**Background**

We build sorters that move silicon wafers between cassettes and a prealigner. Each sorter needs a wafer handling robot that works in clean air at room pressure and carries one wafer at a time. We will build about 60 a year in our own precision machine shop. There is no money for dies or moulds, and two fitters do all the assembly.

**Goals**

- Lift 200 mm at 200 mm/s, turn 335° at 180°/s and reach out 250 mm at 400 mm/s.
- Carry 0.5 kg. At full reach this may lower the wafer's centre by 0.6 mm at most.
- Serve wafers whose centres lie 430 mm from the turning axis, at heights from 290 to 450 mm above the mounting face.
- Enter 200 mm cassettes of 6.35 mm pitch with at least 0.9 mm free above and below. The same is wanted for 150 mm cassettes of 4.76 mm pitch; carriers of 9.52 mm pitch are the least that will do.
- Sense a wafer on board, and recentre one that lies too far toward the robot.
- If power or vacuum fails, the lift must not drop and the wafer must stay held.
- Keep wear dust away from the wafer.
- Let a fitter level the wafer support on the finished robot.

**Constraints**

- The sorter's mounting face has four M6 holes on a 248 x 90 mm rectangle, and two 6 mm dowels 268 mm apart on its long centre line.
- With the lift down, the robot may extend 450 mm below that face and 310 mm above it.
- Turning with a 200 mm wafer drawn in, it must stay within a radius of 330 mm.
- Mass: 25 kg at most.
- A separate cabinet supplies 48 V, 24 V and 5 V. Vacuum, 61 to 81 kPa below ambient, and clean air come in 6 mm tubes.
- Parts and labour: about €9,000 a robot.

The designer's answer:

**What the stations fix**

The wafers lie in a band 160 mm high. A 200 mm stroke covers it, with room to go under a wafer and raise it. I put the support plane 268.5 mm above the mounting face at the bottom, so it reaches 468.5 mm.

Drawn in, the wafer's centre lies 193 mm from the axis, and a 200 mm wafer sweeps 193 + 100 = 293 mm. Extended, the centre lies at 443 mm.

The payload weighs 4.9 N. I estimate that the lift raises 11 kg in all, or about 110 N.

**A straight slide instead of a folding arm**

A folding arm could reach 430 mm with two 150 mm links and a 130 mm hand. It would need bearings at shoulder, elbow and wrist, with all three axes parallel, and belts to keep the hand straight. A slide needs one bought rail, one motor and a milled box. That suits the price and two fitters. Its cost is a head 370 mm long that never folds.

The turning drive rides on the lift carriage. A drive fixed to the base would need a hollow spline with 200 mm of travel and no play.

**Lifting 11 kg without dropping it**

A belt lift with a 20-tooth pulley of 3 mm pitch moves 60 mm a turn. It would need 110 × 0.06 / 2π = 1.05 N m, against the 0.32 N m of a 100 W servo, and so a reducer as well. A ball screw of 5 mm lead needs 0.09 N m before friction. At 200 mm/s it turns at 2400 rpm, within the motor's 3000. The axis is rated at 340 N.

The 0.5 N m brake sits on the screw, not on the motor, so it can still hold the head if the belt breaks. It holds 0.5 × 2π / 0.005 = 628 N.

Two 15 mm profile rails guide the carriage. With the slide out on the side away from the screw, I estimate a tilting moment of 13 N m. Over blocks 74 mm apart that is about 180 N on each pair, little for this size.

**Turning with cables through the middle**

A hollow direct-drive motor would be simplest, but the price rules it out. I use a 50 W servo, a 50:1 strain-wave reducer and a 2:1 belt beside a hollow spindle. Its 36 mm bore passes the cables and the vacuum tube.

- Speed: 180°/s is 30 rpm, and 100:1 makes it 3000 rpm. That is the motor's full rated speed.
- Torque: the reducer's 3.5 N m gives 7 N m after the belt, so I rate the axis at 6.
- Inertia: I take 8 kg at a 0.15 m radius, plus 1.05 kg of slide and payload at 0.443 m, about 0.39 kg m². Then 6 N m reaches full speed in 0.2 s.

The pulley grooves have a 1.47 mm root radius for a belt tooth of 1.49 mm. Each tooth bears on both flanks, so the belt adds no play.

Two 50 mm bore angular-contact bearings stand 52 mm apart. At full reach I estimate a tilting moment of 6 N m from payload, slide, head and frame, which loads each with 6000 / 52 = 115 N. Two spacers ground to one length keep their preload.

Three degrees beyond each end of the turn, a dog meets a sliding tongue between two urethane springs.

**A stroke longer than the overhang**

The reach motor hangs in the top of the column. A single belt from it to the nose would span 207 mm, too short for 250. So a short belt runs back to a double pulley at the tail, and a long belt runs 320 mm from there to the nose.

The 20-tooth motor pulley gives 40 mm a turn, so 400 mm/s needs only 600 rpm. The rated 13 N accelerates 1.05 kg at up to 12 m/s², before friction.

The payload acts 271 mm ahead of the slide's middle. Over two rail blocks 40 mm apart that is a couple of 33 N.

**How thick the blade may be**

The blade is 3.5 mm thick over its lands. Between 200 mm wafers this leaves (6.35 − 0.725 − 3.5) / 2 = 1.06 mm a side. The shank is 3.2 mm thick and 36 wide, milled from 7075 and anodised. As a plain strip it sags 4.9 × 108³ / (3 × 71,700 × 98) = 0.29 mm. The thick root starts 8 mm behind a 200 mm wafer's rim, so it clears the wafers stacked above.

For 4.76 mm pitch with 0.9 mm a side, the shank could be only 2 mm thick. Its sag would rise fourfold, to 1.2 mm. I keep the payload, so this blade can't serve the full 150 mm cassette. A second blade with a 1.7 mm shank, 2 mm over its lands, could still serve it, to be tested: it leaves (4.76 − 0.675 − 2) / 2 = 1.04 mm a side, less 1.2 × (2 / 1.7)³ × 28 / 500 = 0.11 mm for the 28 g of a 150 mm wafer. Its vacuum channel has still to be worked out: the present one is 1 mm deep and would leave 0.7 mm of that shank. Question for the buyer: may such a blade be limited to wafers, well below 0.5 kg?

Two suction pockets, 263 mm² each, together grip with 32 N at 61 kPa.

**Two tips that put the wafer straight**

A frame clamped and dowelled to the column carries two acetal tips. With the slide home, the wafer's rim just meets both. The vacuum is released for the last of the stroke, so that a wafer that lies too far back is pushed forward and centred; one that lies too far forward is not touched. The tips have a second pair of seats for the other wafer size.

A light beam slants through the wafer's plane over a notch in the blade. It is read with the slide home. Elsewhere the vacuum switch reports the wafer.

**Dust and moving leads**

An 80 mm fan in the stand draws air in at the head's slot and at the 0.75 mm gap round the lift tube, and blows it out below. Two flat cables, 4 mm thick, roll with the lift at radii of 40 and 44 mm. Inside the lift tube the head's leads lie in a loose coil of five turns, which takes up the rotation.

**Plate, bar and sheet**

Castings would need patterns and would still be machined at every bearing and rail. At 60 a year, 6061 plate milled from both sides is the better buy. It asks for rounded inside corners, and for cross holes that can be drilled in a jig. Most round pieces are turned. The drum's cover is 0.6 mm stainless sheet, cut and rolled, and the frame inside it carries the load.

Motors, reducer, brake, ball screw, rails, bearings, belts and sensors are bought.

**Assembly and service**

1. Rails go on the spine, the spine on the base plate, then carriage plate and ball screw.
2. The turning unit is built and its belt tensioned on the bench, then bolted to the carriage plate.
3. Brake, side plate and posts follow, then flange, deck and column.
4. The head is held up while its leads are plugged. The coil gives the length.
5. Slide, blade, frame and the head's cover come next, then fan and stand. The drum's cover has an open seam, so it can be sprung on once the leads are plugged.

The head's cover has a slot open at the tail, so it slides off forward with the blade in place. A key reaches four levelling screws through holes in it.

**Check against the brief**

- Strokes: met, 200 mm, 335° and 250 mm.
- Speeds: met by calculation, with lift, turn and reach at 2400, 3000 and 600 of the motors' 3000 rpm. The turn has no motor speed in reserve, so its 180°/s is to be tested under load.
- Sag under 0.5 kg: to be tested. I estimate 0.46 mm with blade, holder and guides.
- Stations: met, 443 mm out for the 430 asked, and 268.5 to 468.5 mm high for 290 to 450.
- 200 mm cassettes: met with a level blade, 1.06 mm a side, less about 0.05 for a wafer's weight, against 0.9. Errors of level and flatness may take no more than the other 0.11 mm.
- 150 mm cassettes: missed at 4.76 mm pitch, with 0.29 mm a side; this stays open until the thinner blade is drawn and the buyer has answered. Met at 9.52 mm, with 2.67.
- Sensing and recentring: provided, to be tested.
- Power or vacuum failure: the brake holds the lift, with 628 N against 110. It runs on 24 V, so the cabinet must also open its circuit when only the 48 V fails, which isn't shown yet. How far the lift sinks while the brake shuts is to be tested. The valve is normally open, with a check valve in its supply, so the grip remains; how long is to be tested. Turn and reach have no brakes and would coast, so after a stop the rim of a 200 mm wafer, 443 + 100 = 543 mm out, could strike a hand at up to 0.543 × π = 1.7 m/s. Relays in the cabinet, held open by the 48 V, must therefore short both motors through resistors whenever it goes. The resistors are to limit the braking to 14 N m and 38 N, the peaks that I allow the two drives. The robot can't be released until they are fitted and the stopping time is tested.
- Dust: to be tested.
- Levelling on the finished robot: met, by the four screws under the holes in the head's cover.
- Mounting holes: met, for M6 on 248 x 90 mm and dowels 268 mm apart.
- Room: met, 404 mm of the 450 below the face and 277 of the 310 above.
- Swing: met, 293 mm of the 330.
- Mass: estimated at about 20 kg, to be weighed.
- Supplies: met, with 48 V motors, 5 V encoders, 24 V auxiliaries and 6 mm fittings.
- Price: not costed. Quotes and shop hours must be added up against the €9,000 before release. Bought drives, plate stock and the absence of tooling serve it.
- The turning stop at full speed and full reach is also to be tested.
- Not yet in the model: the second, thinner blade for 150 mm cassettes, and the cabinet's relays, braking resistors and the contact that opens the brake's circuit when the 48 V fails.

design.py (build123d, millimetres) builds the pieces and their assembly, and ends with product, the parts list, where each made piece names the folder of its shop programs. Its other words: bodies: what moves as one, the first standing still; joins: how the copies of a body hold; joints: a tree, each at 0 in the pose drawn; stops: copies that meet at the end of a range; couples: gears, screws, belts and cables; cables: drawn only; order: each copy with the way it comes from, and how far; show: about six seconds of the product at work; stands: false if it is held, hung or bolted down; mounted: what a wall, door or bench holds; part_of: the larger machine; in_place: wound, tied or threaded where it sits; yearly: how many are made in a year; spec: the ratings, loads, sizes and flows of such a product; aside: pushed off its place meanwhile; drives: what moves each axis; tools: tool points with their payload; unit: two parts of one bought reducer or screw. Part 1 of 4:

FILE: design.py
import math
from typing import NamedTuple

from build123d import *


# ---- Travels
LIFT, LIFT_OVERRUN = 200, 6  # the working stroke, and the way from each end of it to the buffer
TURN = 335
REACH, REACH_OVERRUN = 250, 4

# ---- Stand, base plate and drum
STAND_W, STAND_D, STAND_H = 162, 186, 38
FOOT_W, FOOT_H = 166, 4
STAND_WALL, STAND_BORE, STAND_FLANGE, STAND_POCKET, STAND_SCREW_AT = 4, 168, 10, 7, 73.5
GRILLE_SLOT, GRILLE_PITCH, GRILLE_L, GRILLE_SLOTS = 5, 10, 100, 11
FAN_W, FAN_T, FAN_HOLES, FAN_AT, FAN_LEAD = 80, 25, 71.5, (14, 2), (70, 60)  # standard 80 mm fan
AIR_HOLE, AIR_PCD = 22, 52
BASE_W, BASE_T, BASE_R = 212, 10, 12
CORNER_HOLES = [(77, 95, 6.6), (90, 89, 9), (78, 83, 4.5)]  # x, y and diameter in each corner
DRUM_D, DRUM_H, WRAP_T, SEAM = 200, 356, 0.6, 0.6
SPIGOT_D = DRUM_D - 2 * WRAP_T - 0.1
BASE_SPIGOT, FLANGE_SPIGOT = 4, 3
DRUM_Z = STAND_H + BASE_T
FLANGE_Z = DRUM_Z + DRUM_H
FLOOR, CEILING = DRUM_Z + BASE_SPIGOT, FLANGE_Z - FLANGE_SPIGOT
WRAP_H = DRUM_H - 0.6
WRAP_SCREW_Z = FLANGE_Z - 9
LUG_X, LUG_W, LUG_H = 87, 20, 11
CATCH_W, CATCH_H, CATCH_X, CATCH_Z = 42, 17, 5, (87, 364)
CATCH_SCREW_ANGLES = (-95, -79)
RING_WIRE, RING_GAP, RING_SPLIT = 4, 40, 0.4
RING_R = DRUM_D / 2 + RING_WIRE / 2 + 0.2
RING_ARC = (360 - RING_GAP - RING_SPLIT) / 2
CLIP_ANGLES, CLIP_SCREW_R = (241, 32, 120, 336), 107.5
PANEL_X, PANEL_T, PANEL_W, PANEL_H = 93, 12, 60, 74
NOTCH_ANGLE, NOTCH_H = 18, PANEL_H + 0.5
POWER_Z, SIGNAL_Z, INLET_Y, VENT_Y, INLET_Z = 106, 89, -12, 12, 64
DSUB_PITCH, DSUB_SHELL, DSUB_CUTOUT = 47, (41.3, 10.7), (42.5, 12)  # D-sub shell size B, mounted from the front

# ---- Flange and deck
FLANGE_D, FLANGE_T = 288, 14
FLANGE_STEPS = [(54, 125), (85, 112), (FLANGE_D / 2, 98)]  # half width and half depth of each step
FLANGE_NOTCH_W, FLANGE_NOTCH_DEPTH, EDGE_HOLE_X = 32, 6, 74
MOUNT_X, MOUNT_Y, MOUNT_DOWEL_X = 124, 45, 134  # four M6 screws and two 6 mm dowels
LEVEL_X, LEVEL_Y = 118, 60  # four jack screws beside them set the column plumb
DECK_Z = FLANGE_Z + FLANGE_T
DECK_X, DECK_Y, DECK_T, DECK_SLIT_X = (-88, 106), (-120, 75), 8, 100
DECK_TOP = DECK_Z + DECK_T
COLLAR_D, COLLAR_H, COLLAR_PILOT, COLLAR_GAP = 96, 7, 78, 0.75
DECK_LEAD = (82, -4)
DOCK_X, DOCK_Y, DOCK_T, DOCK_H = (-78, -3), -118, 10, 20
DOCK_Z = DECK_TOP + 1.5
DOCK_HEEL_X, DOCK_HEEL_H = (-72, -13), 9.5
DOCK_PIVOT_X, DOCK_SCREW_X = -56, (-21.5, -8.5)
POST_X, FINGER_X, REST_X, STOP_X = (-69, -37), (-28, -3), (-11.5, 14), (-88, -73)
DOCK_POST_T, FINGER_L, REST_L, REST_H, STOP_H, STOP_HOLE = 16, 36, 22, 9.5, 10.5, (-76.5, 7)
BRACKET_X, BRACKET_Y, BRACKET_H = (95, 117), (-84, -64), 19

# ---- Lift
SPINE_Y, SPINE_T, SPINE_W, SPINE_LAND = 66, 12, 104, 1.5
SPINE_MID = SPINE_Y + SPINE_T / 2
FRAME_H = CEILING - FLOOR
POST_D, POSTS = 16, [(-34, -81), (-84, -21)]
SIDE_X, SIDE_T, SIDE_Y = 64, 8, (-22, 54)
SIDE_WINDOWS = [((-10, 38), (78, 122)), ((6, 32), (196, 226))]  # y and z of the cable windows
RAIL_X, RAIL_Z, RAIL_L, RAIL_PITCH, RAIL_W, RAIL_H, GUIDE_H = 38, 58, 340, 40, 15, 10, 16  # MGN15
RAIL_HOLES = [10 + k * RAIL_PITCH for k in range(9)]
BLOCK_Z, BLOCK_W, BLOCK_HOLES, BLOCK_THREAD = (90, 164), 32, (25, 20), 4
BUFFER_D, BUFFER_H, REACH_BUFFER_H = 8, 10, 6
SCREW_X, SCREW_Y, SCREW_D, LEAD = -64, 14, 12, 5
CAP_SPIGOT, NIP = 2, 0.7  # a cap's spigot bears on the rings, and its flange stays this far off: a matched pair may be 0.5 narrow (ISO 492)
THRUST_Z, THRUST_D, THRUST_W, THRUST_BORE = 41, 26, 8, 10  # a matched pair of 7000 angular-contact bearings
THRUST_TOP = THRUST_Z + 2 * THRUST_W
THRUST_BODY, THRUST_FLANGE, THRUST_PCD, THRUST_LIP, THRUST_CAP_T, THRUST_COLLAR = 33, 50, 42, 22, 6, 4
BRAKE_D, BRAKE_H, BRAKE_PCD, BRAKE_PIN_ANGLE, BRAKE_HUB, BRAKE_DISC = 42, 18, 34, 180, 15, 26
BRAKE_PILOT, BRAKE_PLAY, BRAKE_GAP = 2, 0.03, 0.4  # the depth of the flange's recess that centres the brake, its play there, and the room round its hub and disc
BRAKE_Z = CEILING + BRAKE_PILOT
BRAKE_BORE, JOURNAL_Z, SEAT_PLAY, SEAT_FLOAT = 10, BRAKE_Z + 1, 0.02, 1.5  # the screw's 608 bearing slides in its seat, and touches neither its floor nor the brake
NUT_PCD, NUT_FLANGE = 32, 10
LIFT_TEETH, LIFT_PITCH, LIFT_BELT, LIFT_PULLEY_Z = 20, 3, 186, 15
LIFT_SPAN = (LIFT_BELT - LIFT_TEETH * LIFT_PITCH) / 2
LIFT_MOTOR_X = -49
LIFT_MOTOR_Y = SCREW_Y - math.sqrt(LIFT_SPAN**2 - (LIFT_MOTOR_X - SCREW_X) ** 2)
LIFT_MOTOR_Z, NUT_PLATE_T = STAND_H + 5, 6
SERVO_W, SERVO_PILOT, SERVO_PCD, SERVO_FLANGE, SERVO_SHAFT = 40, 30, 46, 5, (8, 25)  # standard 40 mm servo flange and shaft
TENSION = 2  # how far the slotted mounts of the reach drive move
LIFT_SLOT = (-1, 6)  # the lift motor's travel toward the screw: out to tension its belt, in to slip it over the pulleys' flanges
FLAG_Z, FLAG_L, FLAG_T, FLAG_FOOT, FLAG_FIN, FLAG_SCREW_X = 170, 16, 1, 15, 9, 11
SENSOR_Z, SENSOR_EARS, SENSOR_HOLE = (161, 180, 379), 20, 9  # the limits trip 1 beyond the working stroke
BOARD_T = 1.6
MAIN_BOARD, MAIN_BOARD_Y, MAIN_BOARD_Z, MAIN_STANDOFF = (54, 110), 11, 295, 5
MAIN_BOARD_HOLES = [(x, y) for x in (-23, 23) for y in (-51, 51)]
VACUUM_Z, FILTER_Y, SWITCH_Y, VALVE_Y, VALVE_PORTS = 160, -8, 16, 38, 8

# ---- Lift carriage and theta drive
PLATE_Y, PLATE_T, PLATE_W, PLATE_LIP, PLATE_Z = 42, 8, 116, 3, FLOOR + BUFFER_H + LIFT_OVERRUN
PLATE_H = CEILING - BUFFER_H - LIFT_OVERRUN - LIFT - PLATE_Z
SHELF_T, SHELF_LIP, SHELF_TIE_X, SHELF_TIE_Y, TIE_W = 6, 0.5, 33, (-17, -2.5), 3.6  # the shelf's lip, behind the carriage plate, passes the lift sensors
RING_BORE, RING_D, RING_W, RING_INNER, RING_OUTER = 50, 65, 7, 54, 61  # 71810 bearing, and the shoulders that it takes
LOWER_RING_Z, TOP_Z, TOP_T = 107, 166, 8
SPACER_L = TOP_Z - LOWER_RING_Z - 2 * RING_W  # both spacers are ground to length together, so the matched pair keeps its maker's preload
BEARING_CAP_T = 5
BEARING_CAP_Z = LOWER_RING_Z - CAP_SPIGOT - BEARING_CAP_T
HOUSING_D, HOUSING_PCD, HOUSING_Z, HOUSING_SCREW_Z = 80, 72.6, LOWER_RING_Z - CAP_SPIGOT + NIP, (117, 137)
HOUSING_H = TOP_Z - HOUSING_Z
SPINDLE_Z, SPINDLE_RELIEF = LOWER_RING_Z + NIP, RING_BORE - 0.3
THETA_TEETH, PINION_TEETH, THETA_PITCH, THETA_SPAN, THETA_ANGLE = 48, 24, 5, 67.3, -80  # the span of a 320-5M belt
HTD_TOOTH, HTD_SQUEEZE = 1.49, 0.02  # the radius of an HTD 5M belt's tooth, and how much the zero-gap groove squeezes each flank
HTD_DEPTH, HTD_ROOT, HTD_FLANK, HTD_TIP = 2.1, HTD_TOOTH - HTD_SQUEEZE, 6, 0.48  # that groove's depth, root radius, flank angle and tip radius
THETA_PULLEY_Z, THETA_PULLEY_H, THETA_FLANGE_D = 178, 14, 79
PINION_Z, PINION_H, PINION_RECESS = 180, 11.5, 1.5
REDUCER_RATIO, REDUCER_W, REDUCER_L, REDUCER_PILOT, REDUCER_PCD, OUTPUT_D, OUTPUT_PCD = 50, 41, 44, 36, 46, 26.5, 20.5
REDUCER_Z = TOP_Z + TOP_T
OUTPUT_H = PINION_Z + PINION_RECESS - REDUCER_Z
FORK_W, FORK_R, FORK_SCREW_R, FORK_SCREW_SPAN = 64, (42, 78), (62.5, 73), 54  # along and across the line from the spindle to the reducer
MOUNT_R, MOUNT_T, JACK_LUG = (44, 88.5), 5, (6, 10)
THETA_SLOT = (-1.5, 4)  # the reducer's travel toward the spindle: out to tension the belt, in to slip it over the pinion
SPINDLE_BORE, SPINDLE_FLANGE_T, SPINDLE_PCD = 36, 4, 43
CLAMP_RING_H, CLAMP_RING_BORE, VANE_R, VANE_T, THETA_SENSOR_X = 23, 30, 37, 1, -13
VANE_Z = LOWER_RING_Z - CLAMP_RING_H - VANE_T
VANE_EDGES = (123, 295)  # only the first passes the sensor, so its state tells on which side home lies

# ---- Theta stop: 3 degrees beyond each end of the turn the dog meets a tongue between two urethane springs, whose pin slides in a bush at each end
DOG_D, DOG_R, DOG_Z, BUMPER_ANGLE = 6, 36.5, 95, -20  # the dog is pressed in to this radius, and passes the theta sensor's screw
BUMPER_R, BUMPER_W, BUMPER_Z, BUMPER_SEAT, BUMPER_SCREW_SPAN, BUMPER_SCREW_Z = (42, 54), 52, (87, 120), 42, 32, 112
PAD_D, PAD_L, HUB_L, HUB_H, HUB_PLAY, CATCHER_W, CATCHER_R, CATCHER_TOP = 12, 12, 12, 16, 0.2, 5, 33, 98.5
STOP_BUSH_D, STOP_BUSH_L, STOP_STROKE = 8, 8, 4  # the bushes' middles are 44 apart, three times the dog's lever of 15, so the pin can't lock under a friction of 1.5
STOP_PIN_L = BUMPER_W + 2 * STOP_STROKE

# ---- Cable loop: two flat cables, one on the other, rise along a guide, arch over and come down to the carriage
LOOP_X, LOOP_Y, LOOP_R, LOOP_T, LOOP_TOP = (47, 59), -14, (40, 44), 4, 248  # the radii are ten times the thickness and more
LOOP_FRONT, LOOP_BACK = LOOP_Y - LOOP_R[1] - LOOP_T / 2, LOOP_Y + LOOP_R[1] + LOOP_T / 2
LOOP_BAR_X, LOOP_BAR_T, LOOP_POST_L, LOOP_GUIDE_Z = (42, SIDE_X), 7, 40, (216, 366)
CABLE_CLAMP_Z, CABLE_CLAMP_T, CABLE_CLAMP_H, CABLE_CLAMP_SPAN, CABLE_SQUEEZE = (234, 132), 11, 8, 17, 0.1

# ---- Lift tube and column
TUBE_D, TUBE_BORE, TUBE_SEAT, TUBE_PCD = 68, 55, 55.5, 62
TUBE_Z = THETA_PULLEY_Z + THETA_PULLEY_H + SPINDLE_FLANGE_T
COLUMN_D, COLUMN_WALL, COLUMN_FOOT_Z, COLUMN_FOOT_T = 83, 3, 438, 8
COLUMN_Z = COLUMN_FOOT_Z + COLUMN_FOOT_T
COLUMN_SEAT, PLUG_H, FOOT_BORE = 77.5, 10, 44
PLUG_D = COLUMN_SEAT - 0.06
CAP_H, CAP_BORE, CAP_PCD = 20, 60, 68.4
COLUMN_SCREW_ANGLES = (0, 90, 180)
COLUMN_TIE_Z, COLUMN_TIE_W, COLUMN_TIE_T = 553, 4.8, 1.2
SLACK_R, SLACK_Z = 44.7, (540, 564)  # the spare length of the frame's black lead lies round the back of the column, and turns on its left
COIL_R, COIL_Z, COIL_PITCH, COIL_TURNS = 21, 232, 38, 5  # the head's leads lie in the lift tube as a loose coil
LEAD_POST_X, LEAD_POST_Y, LEAD_POST_Z, LEAD_TIE_Z = (7, 13), (-11, 7), 488, 495

# ---- Head
HEAD_Z, HEAD_W, HEAD_H = 614, 86, 44
HEAD_Y = (-230, 136)
HEAD_SIDE_H, HEAD_LIP_H, HEAD_END_H, HEAD_END_T, HEAD_FLOOR_T, HEAD_INSIDE = 14, 22, 31, 8, 8, 76
HEAD_FLOOR = HEAD_Z + HEAD_FLOOR_T
COVER_T, COVER_R, COVER_W, COVER_LEG = 1.2, 2, 85.6, 29.7
COVER_SCREW_Y, COVER_SCREW_Z = (-215, -103, 9, 121), 632
SLOT_W, SLOT_Y, KEY_HOLE = 10, -198, 4.5  # the slot runs from here out at the tail
HEAD_SCREW_ANGLES, HEAD_JACK_ANGLES = (30, 144, 216, 330), (45, 158, 202, 315)
HEAD_HOLES, HEAD_HOLE_D = [(37, -220), (-37, -122), (37, -122)], 2.5  # in the underside
END_T, END_W, END_Z, END_H, END_SCREW_X, END_SCREW_Z = 2, 82.6, 618, 38.5, 37.5, 623.5
NOSE_X, NOSE_L, NOSE_H, NOSE_LIP, NOSE_SCREW_X = (-43, -6.5), 26, 6.5, 7, (-33.5, -16)
GROMMET_Y, GROMMET_Z = -30, 624

# ---- Reach drive
TRACK_X, TRACK_Y, TRACK_L, TRACK_PITCH, TRACK_PAD, TRACK_H, RUNNER_H = 10, -217, 340, 30, 3, 6, 12  # MGW9
TRACK_Z = HEAD_FLOOR + TRACK_PAD
TRACK_HOLES = [20 + k * TRACK_PITCH for k in range(11)]
RUNNER_Y, RUNNER_HOLES, RUNNER_THREAD = (58, 98), (21, 12), 3  # the blocks' threads are no deeper, and their screws stop 0.5 short
SLIDE_Y, SLIDE_W, SLIDE_T, SLIDE_Z = (38, 118), 30, 5.5, TRACK_Z + RUNNER_H
NECK_W, NECK_Y, NECK_TOP, EAR_Y, EAR_TOP, PORT_Y, PORT_Z, PORT_D = 8, 60, 660, (69, 87), 654.8, 113, 651.5, 2.2
REACH_MOTOR_X, MOTOR_SINK = -15, 4
MINI_W, MINI_PILOT, MINI_PCD, MINI_FLANGE, MINI_SHAFT = 25, 20, 28, 7, (5, 16)  # standard 25 mm servo flange and shaft
REACH_TEETH, TWIN_TEETH, REACH_PITCH = 20, 36, 2
TWIN_X, TAIL_Y, NOSE_Y, TWIN_H = -23, 113, -207, 23
AXLE_D, AXLE_FOOT_T, AXLE_SCREWS = 6, 5, (18, 28)
TWIN_Z = HEAD_FLOOR + AXLE_FOOT_T + 1
SHORT_BELT_Z, LONG_BELT_Z, BELT_W, BELT_T = TWIN_Z + 2, TWIN_Z + 15, 6, 0.63  # the back of a 2GT belt, which is 1.38 over its teeth
TOOTH_H, TOOTH_R, TOOTH_FLANK = 0.75, 0.555, 12  # the 2GT tooth
CLAMP_T, CLAMP_SCREW_Z, CLAMP_TEETH, CLAMP_SQUEEZE = 8, 652, 9, 0.1
CLAMP_GAP = BELT_T - CLAMP_SQUEEZE
SENSOR_BOX, REACH_SENSOR_X, REACH_SENSOR_Y, SENSOR_GAP = (8, 23, 7), -17, 64.5, 1.5  # it looks up at the belt clamp when the slide is home
REACH_SENSOR_Z = LONG_BELT_Z - 1 - SENSOR_GAP - SENSOR_BOX[2]
TUBE_RUN_Z, BIGHT_R, BIGHT_X, BIGHT_Y, BOND_X = 628, 14, 35, -66, 32.6  # the tube, and the slide's earth lead beside it, leave the way to the head screws free
ELBOW_OUT = BIGHT_X - TRACK_X - SLIDE_W / 2
HEAD_BOARD, HEAD_BOARD_X, HEAD_BOARD_Y, HEAD_STANDOFF = (28, 64), -22, -112, 3
HEAD_BOARD_HOLES = [(8, -27.5), (-8, -27.5), (0, 6)]

# ---- Blade: 3.5 over its lands. It enters 200 mm cassettes, of 6.35 pitch, with 1.06 a side, and 150 mm ones of 13 slots, of 9.52 pitch; it is too thick for their 4.76 pitch
BLADE_W, BLADE_T, BLADE_Z, BLADE_TIP = 36, 2, 669, -218
LAND_W, LAND_H, LAND_L = 10, 1.5, 50
WAFER_Y = BLADE_TIP + LAND_L / 2  # the middle of a 150 or 200 mm wafer (SEMI M1), whose rim just meets both tips when the slide is home
BLADE_ROOT, BLADE_STEP, ROOT_T, HOLDER_NOSE = 120, -85, 12, 10  # the root begins 8 behind the rim of a 200 mm wafer
SHANK_T, BEAM_NOTCH, BEAM_NOTCH_X = 3.2, 8, -8  # the notch begins where the slanting beam comes down near the shank
FOIL_W, FOIL_T, FOIL_SINK, CHANNEL_W, CHANNEL_DEPTH, SUCTION_X = 8, 0.3, 0.35, 3.2, 1, 12
BLADE_SCREW_X, BLADE_SCREW_Y, BLADE_SCREW_GRIP = 12, (20, 50), 4

# ---- Centring frame
FRAME_W, FRAME_Y, FRAME_DEPTH, FRAME_T = 160, -155, 60, 6
BAR_Z, PRONG_TOP = 476, 667
BAR_TOP = BAR_Z + FRAME_T
PRONG_W, PRONG_H, PRONG_L, PRONG_HOLE = 11, 18, 140, 5
PRONG_X = FRAME_W / 2 - FRAME_T - PRONG_W / 2
ROD_D, ROD_Y, ROD_Z = 5, -148, 530
TIP_X, TIP_Y, TIP_L, TIP_BASE, TIP_HORNS, TIP_GAP = (-5, 3.8), -146, 14, 5.5, (9.5, 7), 4.6
TIP_Y_200, TIP_SINK, TIP_SCREW_Z, PRONG_SCREW_Y = -108.7, 1, 3.3, (-119, -101)  # for 200 mm wafers the tips are moved to their rear seats
# The beam slants down through the wafer's plane over a notch in the blade, so a wafer cuts all of it; it is read with the slide home, and the vacuum switch elsewhere
BEAM_Y, EMITTER_Z, RECEIVER_Z, EMITTER_OUT, BEAM_LENS, GROOVE_TOP = -128, 652.5, 645, 3, 24.5, 628
SADDLE_D, SADDLE_H, SADDLE_SPLIT, SADDLE_SCREW_X, TONGUE_W, TONGUE_T, TONGUE_Y, SADDLE_PIN_Z = 97, 12, 1, 51, 64, 4, -122, 488.5
PLUG_X, PLUG_Y, BUSH_D = 41.5, -108, 6.5

# ---- Threads: pitch, clearance hole, counterbore
PITCH = {2: 0.4, 2.5: 0.45, 3: 0.5, 4: 0.7, 5: 0.8, 6: 1, 10: 1}
CLEARANCE = {2: 2.4, 2.5: 2.9, 3: 3.4, 4: 4.5, 5: 5.5, 6: 6.6}
COUNTERBORE = {2: 4.4, 2.5: 5.2, 3: 6.2, 4: 7.8, 5: 9.5, 6: 11}
POINT = math.tan(math.radians(31))  # height of a drill's point over its radius
LEAD_IN, DOWEL_PRESS = 0.5, 0.02

# ---- Earth bonding
TOOTHED = {3: (6, 0.4), 4: (8, 0.5), 5: (10, 0.6), 6: (11, 0.7)}  # DIN 6798 A washers, captive under the head: their teeth cut through the anodising
EARTH_LUG_T, EARTH_LUG_L, EARTH_BARREL = 0.6, 10, 3

UP, DOWN, RIGHT, LEFT, BACK, FRONT = (0, 0, 1), (0, 0, -1), (1, 0, 0), (-1, 0, 0), (0, 1, 0), (0, -1, 0)
CUT, SIDES = Mode.SUBTRACT, (-1, 1)


def both(width, middle=0):
    return middle - width / 2, middle + width / 2


def mid(span):
    return (span[0] + span[1]) / 2


def polar(radius, angle, *rest):
    return (radius * math.cos(math.radians(angle)), radius * math.sin(math.radians(angle)), *rest)


def circle(pcd, count, first=0):
    return [polar(pcd / 2, first + k * 360 / count) for k in range(count)]


def grid(width, length):
    return [(x, y) for x in both(width) for y in both(length)]


def facing(point, out):
    """A place at point whose z looks along out."""
    return Plane(point, z_dir=out).location


def tip_radius(teeth, pitch):
    """Outside radius of a timing pulley, which lies under its pitch line."""
    return teeth * pitch / math.tau - {2: 0.254, 3: 0.381, 5: 0.572}[pitch]


BELT_FACE = TWIN_X + tip_radius(TWIN_TEETH, REACH_PITCH)

# ---- Where the pieces stand
AT_BASE, AT_DRUM, AT_FLANGE, AT_DECK = (Pos(0, 0, z) for z in (STAND_H, DRUM_Z, FLANGE_Z, DECK_Z))
AT_SPINE, AT_SIDE, AT_PANEL = Pos(0, SPINE_Y, FLOOR), Pos(SIDE_X, 0, FLOOR), Pos(PANEL_X, 0, DRUM_Z)
AT_POSTS = [Pos(x, y, FLOOR) for x, y in POSTS]
AT_RINGS = [Rot(0, 0, a) * Pos(0, 0, DRUM_Z + RING_WIRE / 2) for a in (RING_GAP / 2, 180 + RING_SPLIT / 2)]
AT_FAN = Pos(*FAN_AT, STAND_H - FAN_T)
AT_LUGS = [Rot(0, 0, a) * Pos(LUG_X, 0, CEILING - LUG_H) for a in (0, 180)]
AT_CLIPS = [Rot(0, 0, a) * Pos(CLIP_SCREW_R, 0, DRUM_Z) for a in CLIP_ANGLES]
AT_CATCHES = [Pos(0, 0, z) for z in CATCH_Z]
AT_RAILS = [Pos(s * RAIL_X, SPINE_Y, RAIL_Z) * Rot(90, 0, 0) for s in SIDES]
AT_BLOCKS = [Pos(s * RAIL_X, SPINE_Y, z) * Rot(90, 0, 0) for s in SIDES for z in BLOCK_Z]
AT_SCREW = Pos(SCREW_X, SCREW_Y, 0)
AT_THRUST, AT_THRUST_CAP = AT_SCREW * AT_BASE, AT_SCREW * Pos(0, 0, THRUST_TOP)
AT_BRAKE, AT_SCREW_BEARING = AT_SCREW * Pos(0, 0, BRAKE_Z), AT_SCREW * Pos(0, 0, JOURNAL_Z)
AT_LIFT_MOTOR = Pos(LIFT_MOTOR_X, LIFT_MOTOR_Y, LIFT_MOTOR_Z) * Rot(180, 0, 0)
AT_NUT_PLATE = Pos(LIFT_MOTOR_X, LIFT_MOTOR_Y, STAND_H - NUT_PLATE_T)
AT_LIFT_PULLEYS = [Pos(x, y, LIFT_PULLEY_Z) for x, y in ((SCREW_X, SCREW_Y), (LIFT_MOTOR_X, LIFT_MOTOR_Y))]
AT_LIFT_SENSORS = [Pos(0, SPINE_Y - SPINE_LAND, z) * Rot(90, 0, 0) for z in SENSOR_Z]
AT_DSUBS = [Plane((PANEL_X + PANEL_T, 0, z), x_dir=BACK, z_dir=RIGHT).location for z in (POWER_Z, SIGNAL_Z)]
AT_INLET, AT_VENT = (facing((PANEL_X + PANEL_T, y, INLET_Z), RIGHT) for y in (INLET_Y, VENT_Y))
AT_FILTER, AT_VALVE, AT_SWITCH = (Plane((SIDE_X + SIDE_T, y, VACUUM_Z), x_dir=BACK, z_dir=RIGHT).location for y in (FILTER_Y, VALVE_Y, SWITCH_Y))
AT_MAIN_BOARD = Plane((SIDE_X + SIDE_T + MAIN_STANDOFF, MAIN_BOARD_Y, MAIN_BOARD_Z), x_dir=BACK, z_dir=RIGHT).location
AT_DOCK, AT_DOCK_POST = Pos(0, DOCK_Y, DOCK_Z), Pos(mid(POST_X), DOCK_Y + DOCK_T, DECK_TOP)
AT_FINGER = Pos(mid(FINGER_X), DOCK_Y + DOCK_T, DOCK_Z + DOCK_HEEL_H)
AT_REST, AT_STOP = Pos(mid(REST_X), DOCK_Y, DECK_TOP), Pos(mid(STOP_X), DOCK_Y, DECK_TOP)
AT_BRACKET = Pos(DECK_X[1], mid(BRACKET_Y), DECK_TOP)
AT_DOCK_SWITCH, AT_DECK_SOCKET, AT_DECK_PLUG = (Pos(x, mid(BRACKET_Y), DECK_TOP) for x in (BRACKET_X[0], 78.5, 67))
AT_DOCK_SENSOR, AT_FLANGE_SENSOR = Pos(-44, -100, DOCK_Z + DOCK_H), Pos(-122, -20, DECK_Z)
WHITE_PLUG_Y = -50  # the spare plug stands under the path of the saddle and inside that of the frame's bar
AT_WHITE_PLUG = Pos(57, WHITE_PLUG_Y, 462.5) * Rot(0, 25, 0)
AT_PLATE, AT_SHELF, AT_HOUSING, AT_TOP = Pos(0, PLATE_Y, PLATE_Z), Pos(0, 0, PLATE_Z - SHELF_T), Pos(0, 0, HOUSING_Z), Pos(0, 0, TOP_Z)
AT_BEARING_CAP, AT_BUMPER, AT_FORK = Pos(0, 0, BEARING_CAP_Z), Rot(0, 0, BUMPER_ANGLE), Rot(0, 0, THETA_ANGLE)
AT_PADS = [AT_BUMPER * facing((mid(BUMPER_R), s * HUB_L / 2, DOG_Z), (0, s, 0)) for s in SIDES]
AT_STOP_BUSHES = [pad * Pos(0, 0, PAD_L) for pad in AT_PADS]
AT_LOOP_POST, AT_LOOP_GUIDE = Pos(0, LOOP_FRONT, TOP_Z - LOOP_POST_L), Pos(0, LOOP_BACK, LOOP_GUIDE_Z[0])
AT_CABLE_CLAMPS = [Pos(mid(LOOP_X), y, z) * Rot(0, 0, a) for y, z, a in zip((LOOP_BACK, LOOP_FRONT), CABLE_CLAMP_Z, (180, 0))]
AT_SHELF_TIE, AT_LEAD_TIE, AT_COLUMN_TIE = Plane.YZ.offset(SHELF_TIE_X).location, Pos(0, 0, LEAD_TIE_Z), Pos(0, 0, COLUMN_TIE_Z)
AT_FLAG = Pos(0, PLATE_Y + PLATE_T, FLAG_Z) * Rot(-90, 0, 0)
AT_MOUNT = AT_FORK * Pos(0, 0, REDUCER_Z)
AT_REDUCER = AT_MOUNT * Pos(THETA_SPAN, 0, 0)
AT_THETA_MOTOR = AT_REDUCER * Pos(0, 0, -REDUCER_L) * Rot(0, 0, 90)
AT_PINION = AT_FORK * Pos(THETA_SPAN, 0, PINION_Z)
AT_THETA_SENSOR = Plane((THETA_SENSOR_X, PLATE_Y, VANE_Z + VANE_T / 2), x_dir=DOWN, z_dir=FRONT).location
AT_SPINDLE, AT_THETA_PULLEY, AT_VANE = Pos(0, 0, SPINDLE_Z), Pos(0, 0, THETA_PULLEY_Z), Pos(0, 0, VANE_Z)
AT_CLAMP_RING = Pos(0, 0, VANE_Z + VANE_T)
AT_TUBE, AT_FOOT, AT_COLUMN, AT_CAP, AT_HEAD = (Pos(0, 0, z) for z in (TUBE_Z, COLUMN_FOOT_Z, COLUMN_Z, HEAD_Z - CAP_H, HEAD_Z))
AT_COVER, AT_LEAD_POST = Pos(0, 0, HEAD_Z + HEAD_H), Pos(0, 0, LEAD_POST_Z)
AT_ENDS = [Pos(0, HEAD_Y[0], END_Z) * Rot(90, 0, 0), Pos(0, HEAD_Y[1], END_Z) * Rot(0, 0, 180) * Rot(90, 0, 0)]
AT_NOSE = Pos(mid(NOSE_X), HEAD_Y[0], HEAD_Z)
AT_TRACK, AT_RUNNERS = Pos(TRACK_X, TRACK_Y, TRACK_Z), [Pos(TRACK_X, y, TRACK_Z) for y in RUNNER_Y]
AT_REACH_MOTOR = Pos(REACH_MOTOR_X, 0, HEAD_Z + MOTOR_SINK)
AT_REACH_PULLEY = Pos(REACH_MOTOR_X, 0, SHORT_BELT_Z + BELT_W + 1.5) * Rot(180, 0, 0)
AT_AXLES = [Pos(TWIN_X, TAIL_Y, HEAD_FLOOR) * Rot(0, 0, 180), Pos(TWIN_X, NOSE_Y, HEAD_FLOOR)]
AT_TWINS = [Pos(TWIN_X, y, TWIN_Z) for y in (TAIL_Y, NOSE_Y)]
AT_REACH_SENSOR, AT_HEAD_BOARD = Pos(REACH_SENSOR_X, REACH_SENSOR_Y, REACH_SENSOR_Z), Pos(HEAD_BOARD_X, HEAD_BOARD_Y, HEAD_FLOOR + HEAD_STANDOFF)
AT_GROMMET, AT_TUBE_CLIP = Pos(HEAD_W / 2, GROMMET_Y, GROMMET_Z), Pos(BIGHT_X - 5.8, -24.5, HEAD_FLOOR) * Rot(0, 0, 180)
AT_SLIDE, AT_HOLDER, AT_BLADE = Pos(TRACK_X, 0, SLIDE_Z), Pos(0, 0, NECK_TOP), Pos(0, 0, BLADE_Z)
AT_CLAMP = Pos(BELT_FACE + CLAMP_SQUEEZE, mid(EAR_Y), LONG_BELT_Z)
AT_ELBOW = Pos(TRACK_X + SLIDE_W / 2, PORT_Y, PORT_Z)
AT_EARTHS = [Plane((SIDE_X + SIDE_T, -16, 134), x_dir=DOWN, z_dir=RIGHT).location,  # side plate
             AT_BUMPER * Plane((BUMPER_R[0], -12, 138), x_dir=DOWN, z_dir=RIGHT).location,  # bearing housing
             Pos(33.5, 9, HEAD_FLOOR) * Rot(0, 0, -90),  # head
             AT_SLIDE * Pos(RUNNER_HOLES[0] / 2, mid(SLIDE_Y), SLIDE_T) * Rot(0, 0, -50)]  # slide
AT_SADDLE, AT_BAR = Pos(0, 0, BAR_TOP), Pos(0, FRAME_Y, BAR_Z)
AT_UPRIGHTS = [Pos(s * FRAME_W / 2, FRAME_Y, BAR_TOP) for s in SIDES]
AT_PRONGS = [Pos(s * PRONG_X, FRAME_Y, PRONG_TOP - PRONG_H) for s in SIDES]
AT_TIPS = [Pos(s * PRONG_X, TIP_Y, PRONG_TOP) * Rot(0, 0, 90 - s * 90) for s in SIDES]
AT_BEAMS = [Plane((s * (FRAME_W / 2 + out), BEAM_Y, z), x_dir=(0, s, 0), z_dir=(s, 0, 0)).location for s, out, z in ((-1, EMITTER_OUT, EMITTER_Z), (1, 0, RECEIVER_Z))]
AT_ROD, AT_FRAME_PLUG = facing((FRAME_T - FRAME_W / 2, ROD_Y, ROD_Z), RIGHT), Pos(PLUG_X, PLUG_Y, BAR_TOP)
AT_LEAD_CLIPS = [Plane((s * 52, BEAM_Y + 6, BAR_Z), x_dir=FRONT, z_dir=DOWN).location for s in SIDES]
AT_LEAD_CLIPS += [Plane((s * FRAME_W / 2, BEAM_Y + 6, BAR_Z + FRAME_T / 2), x_dir=FRONT, z_dir=(s, 0, 0)).location for s in SIDES]


class Fasteners(NamedTuple):
    """Screws, studs or dowels of one size. Each place is where the head bears, with the shank along its -z."""
    standard: str
    size: float
    length: float
    places: list


def screws(standard, size, length, out, points):
    return Fasteners(standard, size, length, [facing(p, out) for p in points])


def screws_in(standard, size, length, hosts, points, out=UP):
    """Screws at points given in each host's own coordinates."""
    return Fasteners(standard, size, length, [host * facing(p, out) for host in hosts for p in points])


def radial(standard, size, length, radius, angles, heights):
    return Fasteners(standard, size, length, [facing(polar(radius, a, z), polar(1, a, 0)) for z in heights for a in angles])


def at(points, z):
    return [(x, y, z) for x, y in points]


CAP, BUTTON, PAN, SUNK, SET, DOWEL, STUD = "ISO4762", "ISO7380", "ISO7045", "ISO7046", "ISO4026", "ISO2338", "stud"
BOND = "ISO4762 with toothed washer"
SPINE_ENDS, SIDE_ENDS = [(x, SPINE_MID) for x in (-45, 0, 45)], [(SIDE_X + SIDE_T / 2, y) for y in (-14, 46)]
SPINE_PINS = [(x, SPINE_MID) for x in both(44)]
EARS = [(x, 0, 3) for x in both(SENSOR_EARS)]
VACUUM_HOLES, BEAM_HOLES = [(0, y) for y in both(20)], [(0, 4), (0, 12)]

FASTENERS = {
    "Stand screw": screws(CAP, 4, 16, DOWN, at(grid(2 * STAND_SCREW_AT, 2 * STAND_SCREW_AT), STAND_H - STAND_FLANGE)),
    "Stand foot screw": screws(SUNK, 4, 12, DOWN, at(circle(mid((STAND_BORE, STAND_D)), 4, 45), 0.1)),
    "Fan screw": screws_in(CAP, 4, 35, [AT_FAN], at(grid(FAN_HOLES, FAN_HOLES), 0), DOWN),
    "Flange jack screw": screws(SET, 6, 12, UP, at(grid(2 * LEVEL_X, 2 * LEVEL_Y), FLANGE_Z + 12)),
    "Spine foot screw": screws(CAP, 6, 20, DOWN, at(SPINE_ENDS, STAND_H + 6.5)),
    "Post foot screw": screws(CAP, 6, 20, DOWN, at(POSTS, STAND_H + 6.5)),
    "Side foot screw": screws(BOND, 4, 16, DOWN, at(SIDE_ENDS, STAND_H + 5)),
    "Flange screw": screws(BOND, 6, 20, UP, at(SPINE_ENDS + POSTS, DECK_Z - 7)),
    "Side top screw": screws(BOND, 4, 20, UP, at(SIDE_ENDS, DECK_Z - 5)),
    "Spine foot dowel": screws(DOWEL, 5, 12, UP, at(SPINE_PINS, FLOOR + 6)),
    "Spine top dowel": screws(DOWEL, 5, 12, DOWN, at(SPINE_PINS, CEILING - 6)),
    "Rail screw": screws_in(CAP, 3, 12, AT_RAILS, [(0, y, RAIL_H - 4.5) for y in RAIL_HOLES]),
    "Thrust screw": screws_in(CAP, 4, 20, [AT_THRUST_CAP], at(circle(THRUST_PCD, 4, 45), CAP_SPIGOT + THRUST_CAP_T)),
    "Lift motor screw": screws_in(CAP, 4, 16, [AT_LIFT_MOTOR], at(circle(SERVO_PCD, 4, 45), -SERVO_FLANGE), DOWN),
    "Lift set screw": screws_in(SET, 3, 4, AT_LIFT_PULLEYS, [(7.5, 0, 13)], RIGHT),
    "Brake screw": screws_in(CAP, 3, 16, [AT_BRAKE], at(circle(BRAKE_PCD, 3), DECK_Z - BRAKE_Z - 5)),
    "Brake dowel": screws_in(DOWEL, 3, 10, [AT_BRAKE], [polar(BRAKE_PCD / 2, BRAKE_PIN_ANGLE, 6)]),
    "Lift sensor screw": screws_in(PAN, 2.5, 8, AT_LIFT_SENSORS, EARS),
    "Lower buffer": screws(STUD, 3, 6, UP, at([(x, PLATE_Y + PLATE_T / 2) for x in both(96)], FLOOR)),
    "Upper buffer": screws(STUD, 3, 6, DOWN, at([(x, PLATE_Y + 2) for x in both(60)], CEILING)),
    "Vacuum screw": screws_in(CAP, 2.5, 16, [AT_FILTER, AT_VALVE, AT_SWITCH], at(VACUUM_HOLES, 11)),
    **{name: screws_in(BOND, 3, length, [lug], [(0, 0, EARTH_LUG_T)])
       for name, length, lug in zip(("Earth screw", "Carriage earth screw", "Head earth screw", "Slide earth screw"), (8, 8, 8, 6), AT_EARTHS)},
    "Loop guide screw": screws(CAP, 3, 16, RIGHT, [(SIDE_X + SIDE_T, LOOP_BACK + LOOP_BAR_T / 2, z - s * 5) for s, z in zip(SIDES, LOOP_GUIDE_Z)]),
    "Cable clamp screw": screws_in(CAP, 2.5, 16, AT_CABLE_CLAMPS, [(x, CABLE_CLAMP_T, 0) for x in both(CABLE_CLAMP_SPAN)], BACK),
    "Main standoff": screws_in(STUD, 3, 6, [AT_MAIN_BOARD], at(MAIN_BOARD_HOLES, -MAIN_STANDOFF)),
    "Main board screw": screws_in(PAN, 3, 5, [AT_MAIN_BOARD], at(MAIN_BOARD_HOLES, BOARD_T)),
    "Panel screw": screws(BOND, 4, 12, DOWN, at([(PANEL_X + PANEL_T / 2, y) for y in both(48)], STAND_H + 5)),
    "Jack post": screws_in(STUD, 3, 6, AT_DSUBS, [(x, 0, 1) for x in both(DSUB_PITCH)]),
    "Lug screw": screws_in(BOND, 3, 20, AT_LUGS, [(5, y, LUG_H + FLANGE_SPIGOT + FLANGE_T - 4) for y in both(12)]),
    "Wrap screw": radial(BUTTON, 3, 6, DRUM_D / 2, (0, 180), [WRAP_SCREW_Z]),
    "Catch screw": Fasteners(BUTTON, 3, 6, [facing(polar(DRUM_D / 2 - WRAP_T - 0.04, a, z), polar(-1, a, 0)) for z in CATCH_Z for a in CATCH_SCREW_ANGLES]),
    "Clip screw": screws_in(CAP, 2.5, 12, AT_CLIPS, [(0, 0, 3.8 - BASE_T)], DOWN),
    "Collar screw": screws(CAP, 3, 10, UP, at(circle(85, 3, 90), DECK_Z + COLLAR_H - 3.3)),
    "Deck screw": screws(BOND, 4, 10, UP, at([(x, y) for x in (-76, 94) for y in (-50, 60)], DECK_TOP - 4.8)),
    "Dock foot screw": screws(CAP, 4, 10, DOWN, at([(-64, -100), (-42, -100), (-5, -107), (7.5, -107)], DECK_Z + 4.4)),
    "Dock stop screw": screws(CAP, 3, 16, UP, at([(-84, -113), (-78, -101)], DECK_TOP + STOP_H)),
    "Dock pivot screw": screws(CAP, 6, 20, FRONT, [(DOCK_PIVOT_X, DOCK_Y + 4.4, DOCK_Z + DOCK_H / 2)]),
    "Dock finger screw": screws(CAP, 4, 12, FRONT, [(x, DOCK_Y + 4.2, DOCK_Z + 14.7) for x in DOCK_SCREW_X]),
    "Dock sensor screw": screws_in(CAP, 2, 10, [AT_DOCK_SENSOR], [(-2.5, y, 5) for y in both(8)]),
    "Bracket screw": screws(CAP, 3, 16, RIGHT, [(BRACKET_X[1], y, DECK_Z + DECK_T / 2) for y in both(10, mid(BRACKET_Y))]),
    "Dock switch screw": screws(CAP, 3, 30, RIGHT, [(BRACKET_X[1], y, DECK_TOP + 5) for y in both(10, mid(BRACKET_Y))]),
    "Deck socket screw": screws_in(CAP, 2.5, 10, [AT_DECK_SOCKET, AT_DECK_PLUG], [(0, y, -5) for y in both(11)], DOWN),
    "Flange sensor screw": screws_in(CAP, 3, 20, [AT_FLANGE_SENSOR], [(0, y, 13) for y in both(9)]),
    "Block screw": screws_in(CAP, 3, 8, AT_BLOCKS, at(grid(*BLOCK_HOLES), GUIDE_H + PLATE_T - 3.5)),
    "Housing screw": screws(BOND, 5, 16, BACK, [(x, PLATE_Y + PLATE_T, z) for x in both(48) for z in HOUSING_SCREW_Z]),
    "Housing dowel": screws(DOWEL, 4, 16, BACK, [(x, PLATE_Y + PLATE_T, mid(HOUSING_SCREW_Z)) for x in both(48)]),
    "Shelf screw": screws(CAP, 3, 10, DOWN, at([(x, PLATE_Y + PLATE_T / 2) for x in (-32, 0, 32)], PLATE_Z - SHELF_T + 3.3)),
    "Flag screw": screws_in(BUTTON, 2.5, 6, [AT_FLAG], [(FLAG_SCREW_X, y, FLAG_T) for y in both(8)]),
    "Theta sensor screw": screws_in(PAN, 2.5, 8, [AT_THETA_SENSOR], EARS),
    "Stop pin": screws_in(DOWEL, DOG_D, STOP_PIN_L, [AT_BUMPER], [(mid(BUMPER_R), STOP_PIN_L / 2, DOG_Z)], BACK),
    "Tongue set screw": screws_in(SET, 4, 5, [AT_BUMPER], [(mid(BUMPER_R), 0, DOG_Z - DOG_D / 2 - 5)], DOWN),
    "Stop screw": screws_in(CAP, 5, 16, [AT_BUMPER], [(BUMPER_R[1] - 4, y, BUMPER_SCREW_Z) for y in both(BUMPER_SCREW_SPAN)], RIGHT),
    "Bearing cap screw": screws(CAP, 2.5, 10, DOWN, at(circle(HOUSING_PCD, 6, BUMPER_ANGLE), BEARING_CAP_Z + 2.7)),
    "Top plate screw": screws(BOND, 3, 10, UP, at([(-32, 33), (32, 33), *(polar(HOUSING_PCD / 2, a) for a in (0, 180, 225, 315))], TOP_Z + TOP_T - 3.8)),
    "Loop post screw": screws(CAP, 3, 16, UP, at([(x, LOOP_FRONT - LOOP_BAR_T / 2) for x in (50, 59)], TOP_Z + TOP_T)),
    "Ball nut screw": screws_in(CAP, 4, 16, [AT_SCREW], at(circle(NUT_PCD, 4, 45), TOP_Z - NUT_FLANGE), DOWN),
    "Reducer screw": screws_in(SUNK, 3, 10, [AT_REDUCER], at(circle(REDUCER_PCD, 4, 45), MOUNT_T - 0.1)),
    "Reducer plate screw": screws_in(CAP, 4, 12, [AT_MOUNT], [(r, y, MOUNT_T) for r in FORK_SCREW_R for y in both(FORK_SCREW_SPAN)]),
    "Belt jack screw": screws_in(SET, 4, 12, [AT_MOUNT], [(FORK_R[1] + 12, y, -TOP_T / 2) for y in both(FORK_SCREW_SPAN)], RIGHT),
    "Hub set screw": screws_in(SET, 3, 4, [AT_THETA_MOTOR], [(7.5, 0, 9)], RIGHT),
    "Theta motor screw": screws_in(CAP, 4, 12, [AT_THETA_MOTOR], at(circle(SERVO_PCD, 4, 45), -SERVO_FLANGE), DOWN),
    "Pinion screw": screws_in(CAP, 3, 12, [AT_PINION], at(circle(OUTPUT_PCD, 6), PINION_H - 3.5)),
    "Spindle screw": screws(CAP, 3, 20, DOWN, at(circle(TUBE_PCD, 6), THETA_PULLEY_Z + 4)),
    "Clamp ring screw": screws(CAP, 3, 30, DOWN, at(circle(SPINDLE_PCD, 4, 45), VANE_Z)),
    "Clamp ring dowel": screws(DOWEL, 3, 10, DOWN, at(circle(SPINDLE_PCD, 2, 90), LOWER_RING_Z - 5)),
    "Stop dog": screws_in(DOWEL, DOG_D, 20, [AT_BUMPER], [(-DOG_R, 0, DOG_Z)], LEFT),
    "Column foot screw": screws(CAP, 3, 16, UP, at(circle(TUBE_PCD, 6, 15), COLUMN_Z + 2)),
    "Column screw": radial(BUTTON, 3, 8, COLUMN_D / 2, COLUMN_SCREW_ANGLES[::2], [COLUMN_Z + 4.5]),
    "Column key screw": radial(SUNK, 3, 8, COLUMN_D / 2 - 0.1, COLUMN_SCREW_ANGLES[1:2], [COLUMN_Z + 4.5]),  # its cone takes the torque without play
    "Column cap screw": radial(SUNK, 3, 8, COLUMN_D / 2 - 0.1, COLUMN_SCREW_ANGLES, [HEAD_Z - 14]),
    "Head screw": screws(BOND, 4, 16, UP, [polar(CAP_PCD / 2, a, HEAD_FLOOR) for a in HEAD_SCREW_ANGLES]),
    "Head dowel": screws(DOWEL, 3, 8, DOWN, at(circle(CAP_PCD, 2, 100), HEAD_Z - 4.5)),
    "Head jack screw": screws(SET, 4, HEAD_FLOOR_T, UP, [polar(CAP_PCD / 2, a, HEAD_FLOOR) for a in HEAD_JACK_ANGLES]),  # they bear on the column's cap, and level the blade
    "Lead post screw": screws(CAP, 3, 16, UP, at([(mid(LEAD_POST_X), y) for y in both(10, mid(LEAD_POST_Y))], TRACK_Z - 3.5)),
    "Track screw": screws_in(CAP, 3, 6, [AT_TRACK], [(0, y, TRACK_H - 4.5) for y in TRACK_HOLES]),
    "Reach motor screw": screws_in(CAP, 3, 8, [AT_REACH_MOTOR], at(circle(MINI_PCD, 4, 45), HEAD_FLOOR_T - MOTOR_SINK)),
    "Reach set screw": screws_in(SET, 3, 4, [AT_REACH_PULLEY], [(6, 0, 12)], RIGHT),
    "Axle foot screw": screws_in(BUTTON, 3, 10, AT_AXLES, [(0, y, AXLE_FOOT_T) for y in AXLE_SCREWS]),
    "Axle screw": screws_in(BUTTON, 4, 6, AT_TWINS, [(0, 0, TWIN_H)]),
    "Reach sensor screw": screws_in(CAP, 2, 8, [AT_REACH_SENSOR], [(0, y, 4) for y in (-7, 0)]),

    "Tube clip screw": screws_in(PAN, 2, 5, [AT_TUBE_CLIP], [(0, 0, 1)]),
    "Reach buffer": Fasteners(STUD, 3, 6, [facing((TRACK_X, y - s * HEAD_END_T, SLIDE_Z + SLIDE_T / 2), (0, -s, 0)) for s, y in zip(SIDES, HEAD_Y)]),
    "Head board screw": screws_in(PAN, 2.5, 10, [AT_HEAD_BOARD], at(HEAD_BOARD_HOLES, BOARD_T)),
    "Cover screw": Fasteners(BUTTON, 2.5, 5, [facing((s * COVER_W / 2, y, COVER_SCREW_Z), (s, 0, 0)) for s in SIDES for y in COVER_SCREW_Y]),
    "End cap screw": screws_in(SUNK, 3, 6, AT_ENDS, [(x, END_SCREW_Z - END_Z, END_T) for x in (-END_SCREW_X, 0, END_SCREW_X)]),
    "Nose screw": screws(PAN, 2.5, 6, DOWN, [(x, HEAD_Y[0] + NOSE_LIP / 2, HEAD_Z - 1.5) for x in NOSE_SCREW_X]),
    "Runner screw": screws_in(CAP, 3, 8, AT_RUNNERS, at(grid(*RUNNER_HOLES), RUNNER_H + SLIDE_T)),
    "Belt clamp screw": screws_in(CAP, 2, 12, [AT_CLAMP], [(-CLAMP_T, y, CLAMP_SCREW_Z - LONG_BELT_Z) for y in both(8)], LEFT),
    "Holder screw": screws(BOND, 3, 12, UP, [(TRACK_X, y, BLADE_Z - 4) for y in (66, 84, 102)]),
    "Holder dowel": screws(DOWEL, 3, 8, DOWN, [(TRACK_X, y, NECK_TOP - 4.5) for y in (75, 93)]),
    "Blade screw": screws(BOND, 3, 10, UP, [(s * BLADE_SCREW_X, y, BLADE_Z + BLADE_SCREW_GRIP) for s in SIDES for y in BLADE_SCREW_Y]),
    "Blade dowel": screws(DOWEL, 3, 8, DOWN, [(s * BLADE_SCREW_X, mid(BLADE_SCREW_Y), BLADE_Z - 4.5) for s in SIDES]),
    "Strap screw": screws(CAP, 4, 20, BACK, [(s * SADDLE_SCREW_X, 12, BAR_TOP + SADDLE_H / 2) for s in SIDES]),
    "Saddle dowel": screws(DOWEL, 3, 12, FRONT, [(0, COLUMN_WALL - COLUMN_D / 2 - 12, SADDLE_PIN_Z)]),  # gives the frame its height and its heading
    "Saddle screw": screws(BUTTON, 4, 10, UP, [(x, y, BAR_TOP + TONGUE_T) for x in both(52) for y in (TONGUE_Y + 6, TONGUE_Y + 20)]),
    "Upright screw": screws(CAP, 3, 12, DOWN, [(s * (FRAME_W - FRAME_T) / 2, FRAME_Y + y, BAR_Z) for s in SIDES for y in (6, 16, FRAME_DEPTH - 16, FRAME_DEPTH - 6)]),
    "Prong screw": Fasteners(CAP, 3, 10, [facing((s * (FRAME_W / 2 - 3.2), y, PRONG_TOP - PRONG_H / 2), (s, 0, 0)) for s in SIDES for y in PRONG_SCREW_Y]),
    "Rod screw": Fasteners(PAN, 2.5, 12, [facing((s * FRAME_W / 2, ROD_Y, ROD_Z), (s, 0, 0)) for s in SIDES]),
    "Tip screw": screws_in(CAP, 2, 10, AT_TIPS, [(0, 0, TIP_SCREW_Z)]),
    "Emitter screw": screws_in(PAN, 2, 12, AT_BEAMS[:1], at(BEAM_HOLES, 5)),
    "Beam screw": screws_in(PAN, 2, 10, AT_BEAMS[1:], at(BEAM_HOLES, 5)),
    "Frame plug screw": screws_in(PAN, 2, 10, [AT_FRAME_PLUG], [(x, 0, -FRAME_T) for x in both(12)], DOWN),
    "Lead clip screw": screws_in(PAN, 2.5, 6, AT_LEAD_CLIPS, [(0, 0, 1)]),
}


# ---- Features
def block(x, y, z, radius=0, mode=Mode.ADD):
    """A rectangle over the spans x and y, extruded through the span z."""
    with BuildSketch(Plane.XY.offset(z[0])) as outline:
        with Locations((mid(x), mid(y))):
            RectangleRounded(x[1] - x[0], y[1] - y[0], radius) if radius else Rectangle(x[1] - x[0], y[1] - y[0])
    extrude(outline.sketch, amount=z[1] - z[0], mode=mode)


def discs(d, z, points=((0, 0),), mode=Mode.ADD):
    with BuildSketch(Plane.XY.offset(z[0])) as outline:
        with Locations(*points):
            Circle(d / 2)
    extrude(outline.sketch, amount=z[1] - z[0], mode=mode)


def slots(width, travel, angle, z, points):
    with BuildSketch(Plane.XY.offset(z[0])) as outline:
        with Locations(*points):
            SlotCenterToCenter(travel, width, rotation=angle)
    extrude(outline.sketch, amount=z[1] - z[0], mode=CUT)


def window(plane, centre, size, radius, depth):
    """A rounded opening, cut along the plane's normal."""
    with BuildSketch(plane) as outline:
        with Locations(centre):
            RectangleRounded(*size, radius)
    extrude(outline.sketch, amount=depth, mode=CUT)


def turned(corners):
    """A solid of revolution about z from its section's corners: (diameter, z), or (diameter, z, chamfer)."""
    flat, points = [Vector(c[0] / 2, 0, c[1]) for c in corners], []
    for k, corner in enumerate(corners):
        neighbours = (flat[k - 1], flat[(k + 1) % len(flat)])
        points += [flat[k] + (n - flat[k]).normalized() * corner[2] for n in neighbours] if len(corner) > 2 else [flat[k]]
    return Solid.revolve(Face(Wire.make_polygon(points)), 360, Axis.Z)


def sleeve(outside, bore, z0, z1, edge=0.3):
    return turned([(bore, z0, edge), (outside, z0, edge), (outside, z1, edge), (bore, z1, edge)])


def sink(steps, places):
    """Holes of that section, from its upper end down: (diameter, z) in each place."""
    with Locations(*places):
        add(turned([(0, steps[0][1]), *steps, *([(0, steps[-1][1])] if steps[-1][0] else [])]), mode=CUT)


def drill(d, depth, places):
    sink([(d, 0), (d, -depth), (0, -depth - POINT * d / 2)], places)


def seat(d, depth, places):
    """A bored seat with its lead-in."""
    sink([(d + 2 * LEAD_IN, 0), (d, -LEAD_IN), (d, -depth)], places)


def thread(size, depth, places, drilled=0):
    core, drilled = size - PITCH[size], drilled or depth + 1.6 * PITCH[size]
    sink([(size, 0), (size, -depth), (core, -depth), (core, -drilled), (0, -drilled - POINT * core / 2)], places)


def within(origin, name):
    return [origin.inverse() * place for place in FASTENERS[name].places]


def tap(origin, *names, through=0):
    """Tapped holes for those screws in the piece that stands at origin: blind, or on through for so much more."""
    for name in names:
        _, size, length, _ = FASTENERS[name]
        if through:
            sink([(size, 0), (size, -length - through)], within(origin, name))
        else:
            thread(size, length + 1.6 * PITCH[size], within(origin, name))


def clear(origin, *names, sunk=0):
    """Clearance holes for those screws, with a counterbore of that height or the standard's countersink."""
    for name in names:
        standard, size, length, _ = FASTENERS[name]
        bore = TOOTHED[size][0] + 0.5 if standard == BOND else COUNTERBORE[size]
        hole, head = CLEARANCE[size], [(bore, sunk), (bore, 0)] if sunk else []
        mouth = [(2 * size + 1, 0.5), (hole, hole / 2 - size)] if standard == SUNK else [(hole, 0 if sunk else 0.2)]
        sink([*head, *mouth, (hole, -length)], within(origin, name))


def ream(origin, name, face, tight, spare=0.5):
    """Dowel holes from the face that lies so far along the dowel: tight on the side of its origin, or a slip fit beyond, with spare depth."""
    _, size, length, _ = FASTENERS[name]
    d, depth = (size - DOWEL_PRESS, face) if tight else (size + 0.02, length - face + spare)
    places = [p * Pos(0, 0, -face) * Rot(180 * tight, 0, 0) for p in within(origin, name)]
    core = size - 0.2
    sink([(d + 0.6, 0), (d, -0.3), (d, -depth), (core, -depth), (core, -depth - 0.6), (0, -depth - 0.6 - POINT * core / 2)], places)


def ream_through(origin, *names):
    """Holes right through a wall, tight on those dowels."""
    for name in names:
        _, size, length, _ = FASTENERS[name]
        sink([(size - DOWEL_PRESS, 0), (size - DOWEL_PRESS, -length - size)], within(origin, name))


def round_corners(sketch, points, radius):
    fillet([v for v in sketch.vertices() if any(math.dist((v.X, v.Y), p) < 0.01 for p in points)], radius)


def hull(a, ra, b, rb):
    """Two circles and the band between their outer tangents."""
    turn, lean = math.degrees(math.atan2(b[1] - a[1], b[0] - a[0])), math.degrees(math.acos((ra - rb) / math.dist(a, b)))
    corner = [Vector(*c) + Vector(*polar(r, turn + s * lean)) for c, r, s in ((a, ra, 1), (a, ra, -1), (b, rb, -1), (b, rb, 1))]
    with BuildSketch(mode=Mode.PRIVATE) as outline:
        with BuildLine():
            ThreePointArc(corner[0], Vector(*a) - Vector(*polar(ra, turn)), corner[1])
            Line(corner[1], corner[2])
            ThreePointArc(corner[2], Vector(*b) + Vector(*polar(rb, turn)), corner[3])
            Line(corner[3], corner[0])
        make_face()
    return outline.sketch


def toothed(teeth, pitch):
    """Section of a bought timing pulley: round grooves as deep as the belt's teeth."""
    tip, (groove, depth) = tip_radius(teeth, pitch), {2: (0.6, 0.75), 3: (0.95, 1.25)}[pitch]
    with BuildSketch(mode=Mode.PRIVATE) as section:
        Circle(tip)
        with PolarLocations(tip - depth + groove, teeth, 180 / teeth):
            Circle(groove, mode=CUT)
    return section.sketch


def htd(teeth):
    """Section of a zero-gap HTD 5M pulley: each tooth of the belt bears on both flanks, so the turret has no play when the torque reverses."""
    tip = tip_radius(teeth, THETA_PITCH)
    groove = hull((0, 0), HTD_ROOT, (HTD_DEPTH, 0), HTD_ROOT + HTD_DEPTH * math.sin(math.radians(HTD_FLANK)))
    with BuildSketch(mode=Mode.PRIVATE) as section:
        Circle(tip)
        with PolarLocations(tip - HTD_DEPTH + HTD_ROOT, teeth, 180 / teeth):
            add(groove, mode=CUT)
        fillet([v for v in section.vertices() if math.hypot(v.X, v.Y) > tip - 0.01 and abs(v.Y) > 0.01], HTD_TIP)
    return section.sketch


# ---- Fixed structure
def make_stand():
    """The black body that the robot stands on, round with four flats; it covers the lift belt and the fan."""
    inside = STAND_W - 2 * STAND_WALL
    with BuildPart() as stand:
        with BuildSketch(Plane.XY.offset(FOOT_H)):
            Circle(STAND_D / 2)
            Rectangle(STAND_W, STAND_W, mode=Mode.INTERSECT)
        extrude(amount=STAND_H - FOOT_H)
        # The flange under the base plate, the room inside and the pocket for the lift motor's nut plate
        block(both(STAND_W), both(STAND_W), (STAND_H - STAND_FLANGE, STAND_H), 3)
        with BuildSketch() as room:
            Circle(STAND_BORE / 2)
            Rectangle(inside, inside, mode=Mode.INTERSECT)
            fillet([v for v in room.vertices() if min(abs(v.X), abs(v.Y)) > 1], 8.5)
        extrude(amount=STAND_H, mode=CUT)
        with BuildSketch(Plane.XY.offset(STAND_H - STAND_POCKET)) as pocket:
            Rectangle(inside, inside)
            chamfer(pocket.vertices(), 16)
            fillet(pocket.vertices(), 8.5)
        extrude(amount=STAND_POCKET, mode=CUT)
        clear(Pos(), "Stand screw")
        tap(Pos(), "Stand foot screw")
    return stand.part


def make_stand_foot():
    with BuildPart() as foot:
        block(both(FOOT_W), both(FOOT_W), (0, FOOT_H), 4)
        with BuildSketch():  # the fan's air leaves downward, with the sorter's own
            with GridLocations(GRILLE_PITCH, 1, GRILLE_SLOTS, 1):
                SlotOverall(GRILLE_L, GRILLE_SLOT, rotation=90)
        extrude(amount=FOOT_H, mode=CUT)
        clear(Pos(), "Stand foot screw")
    return foot.part
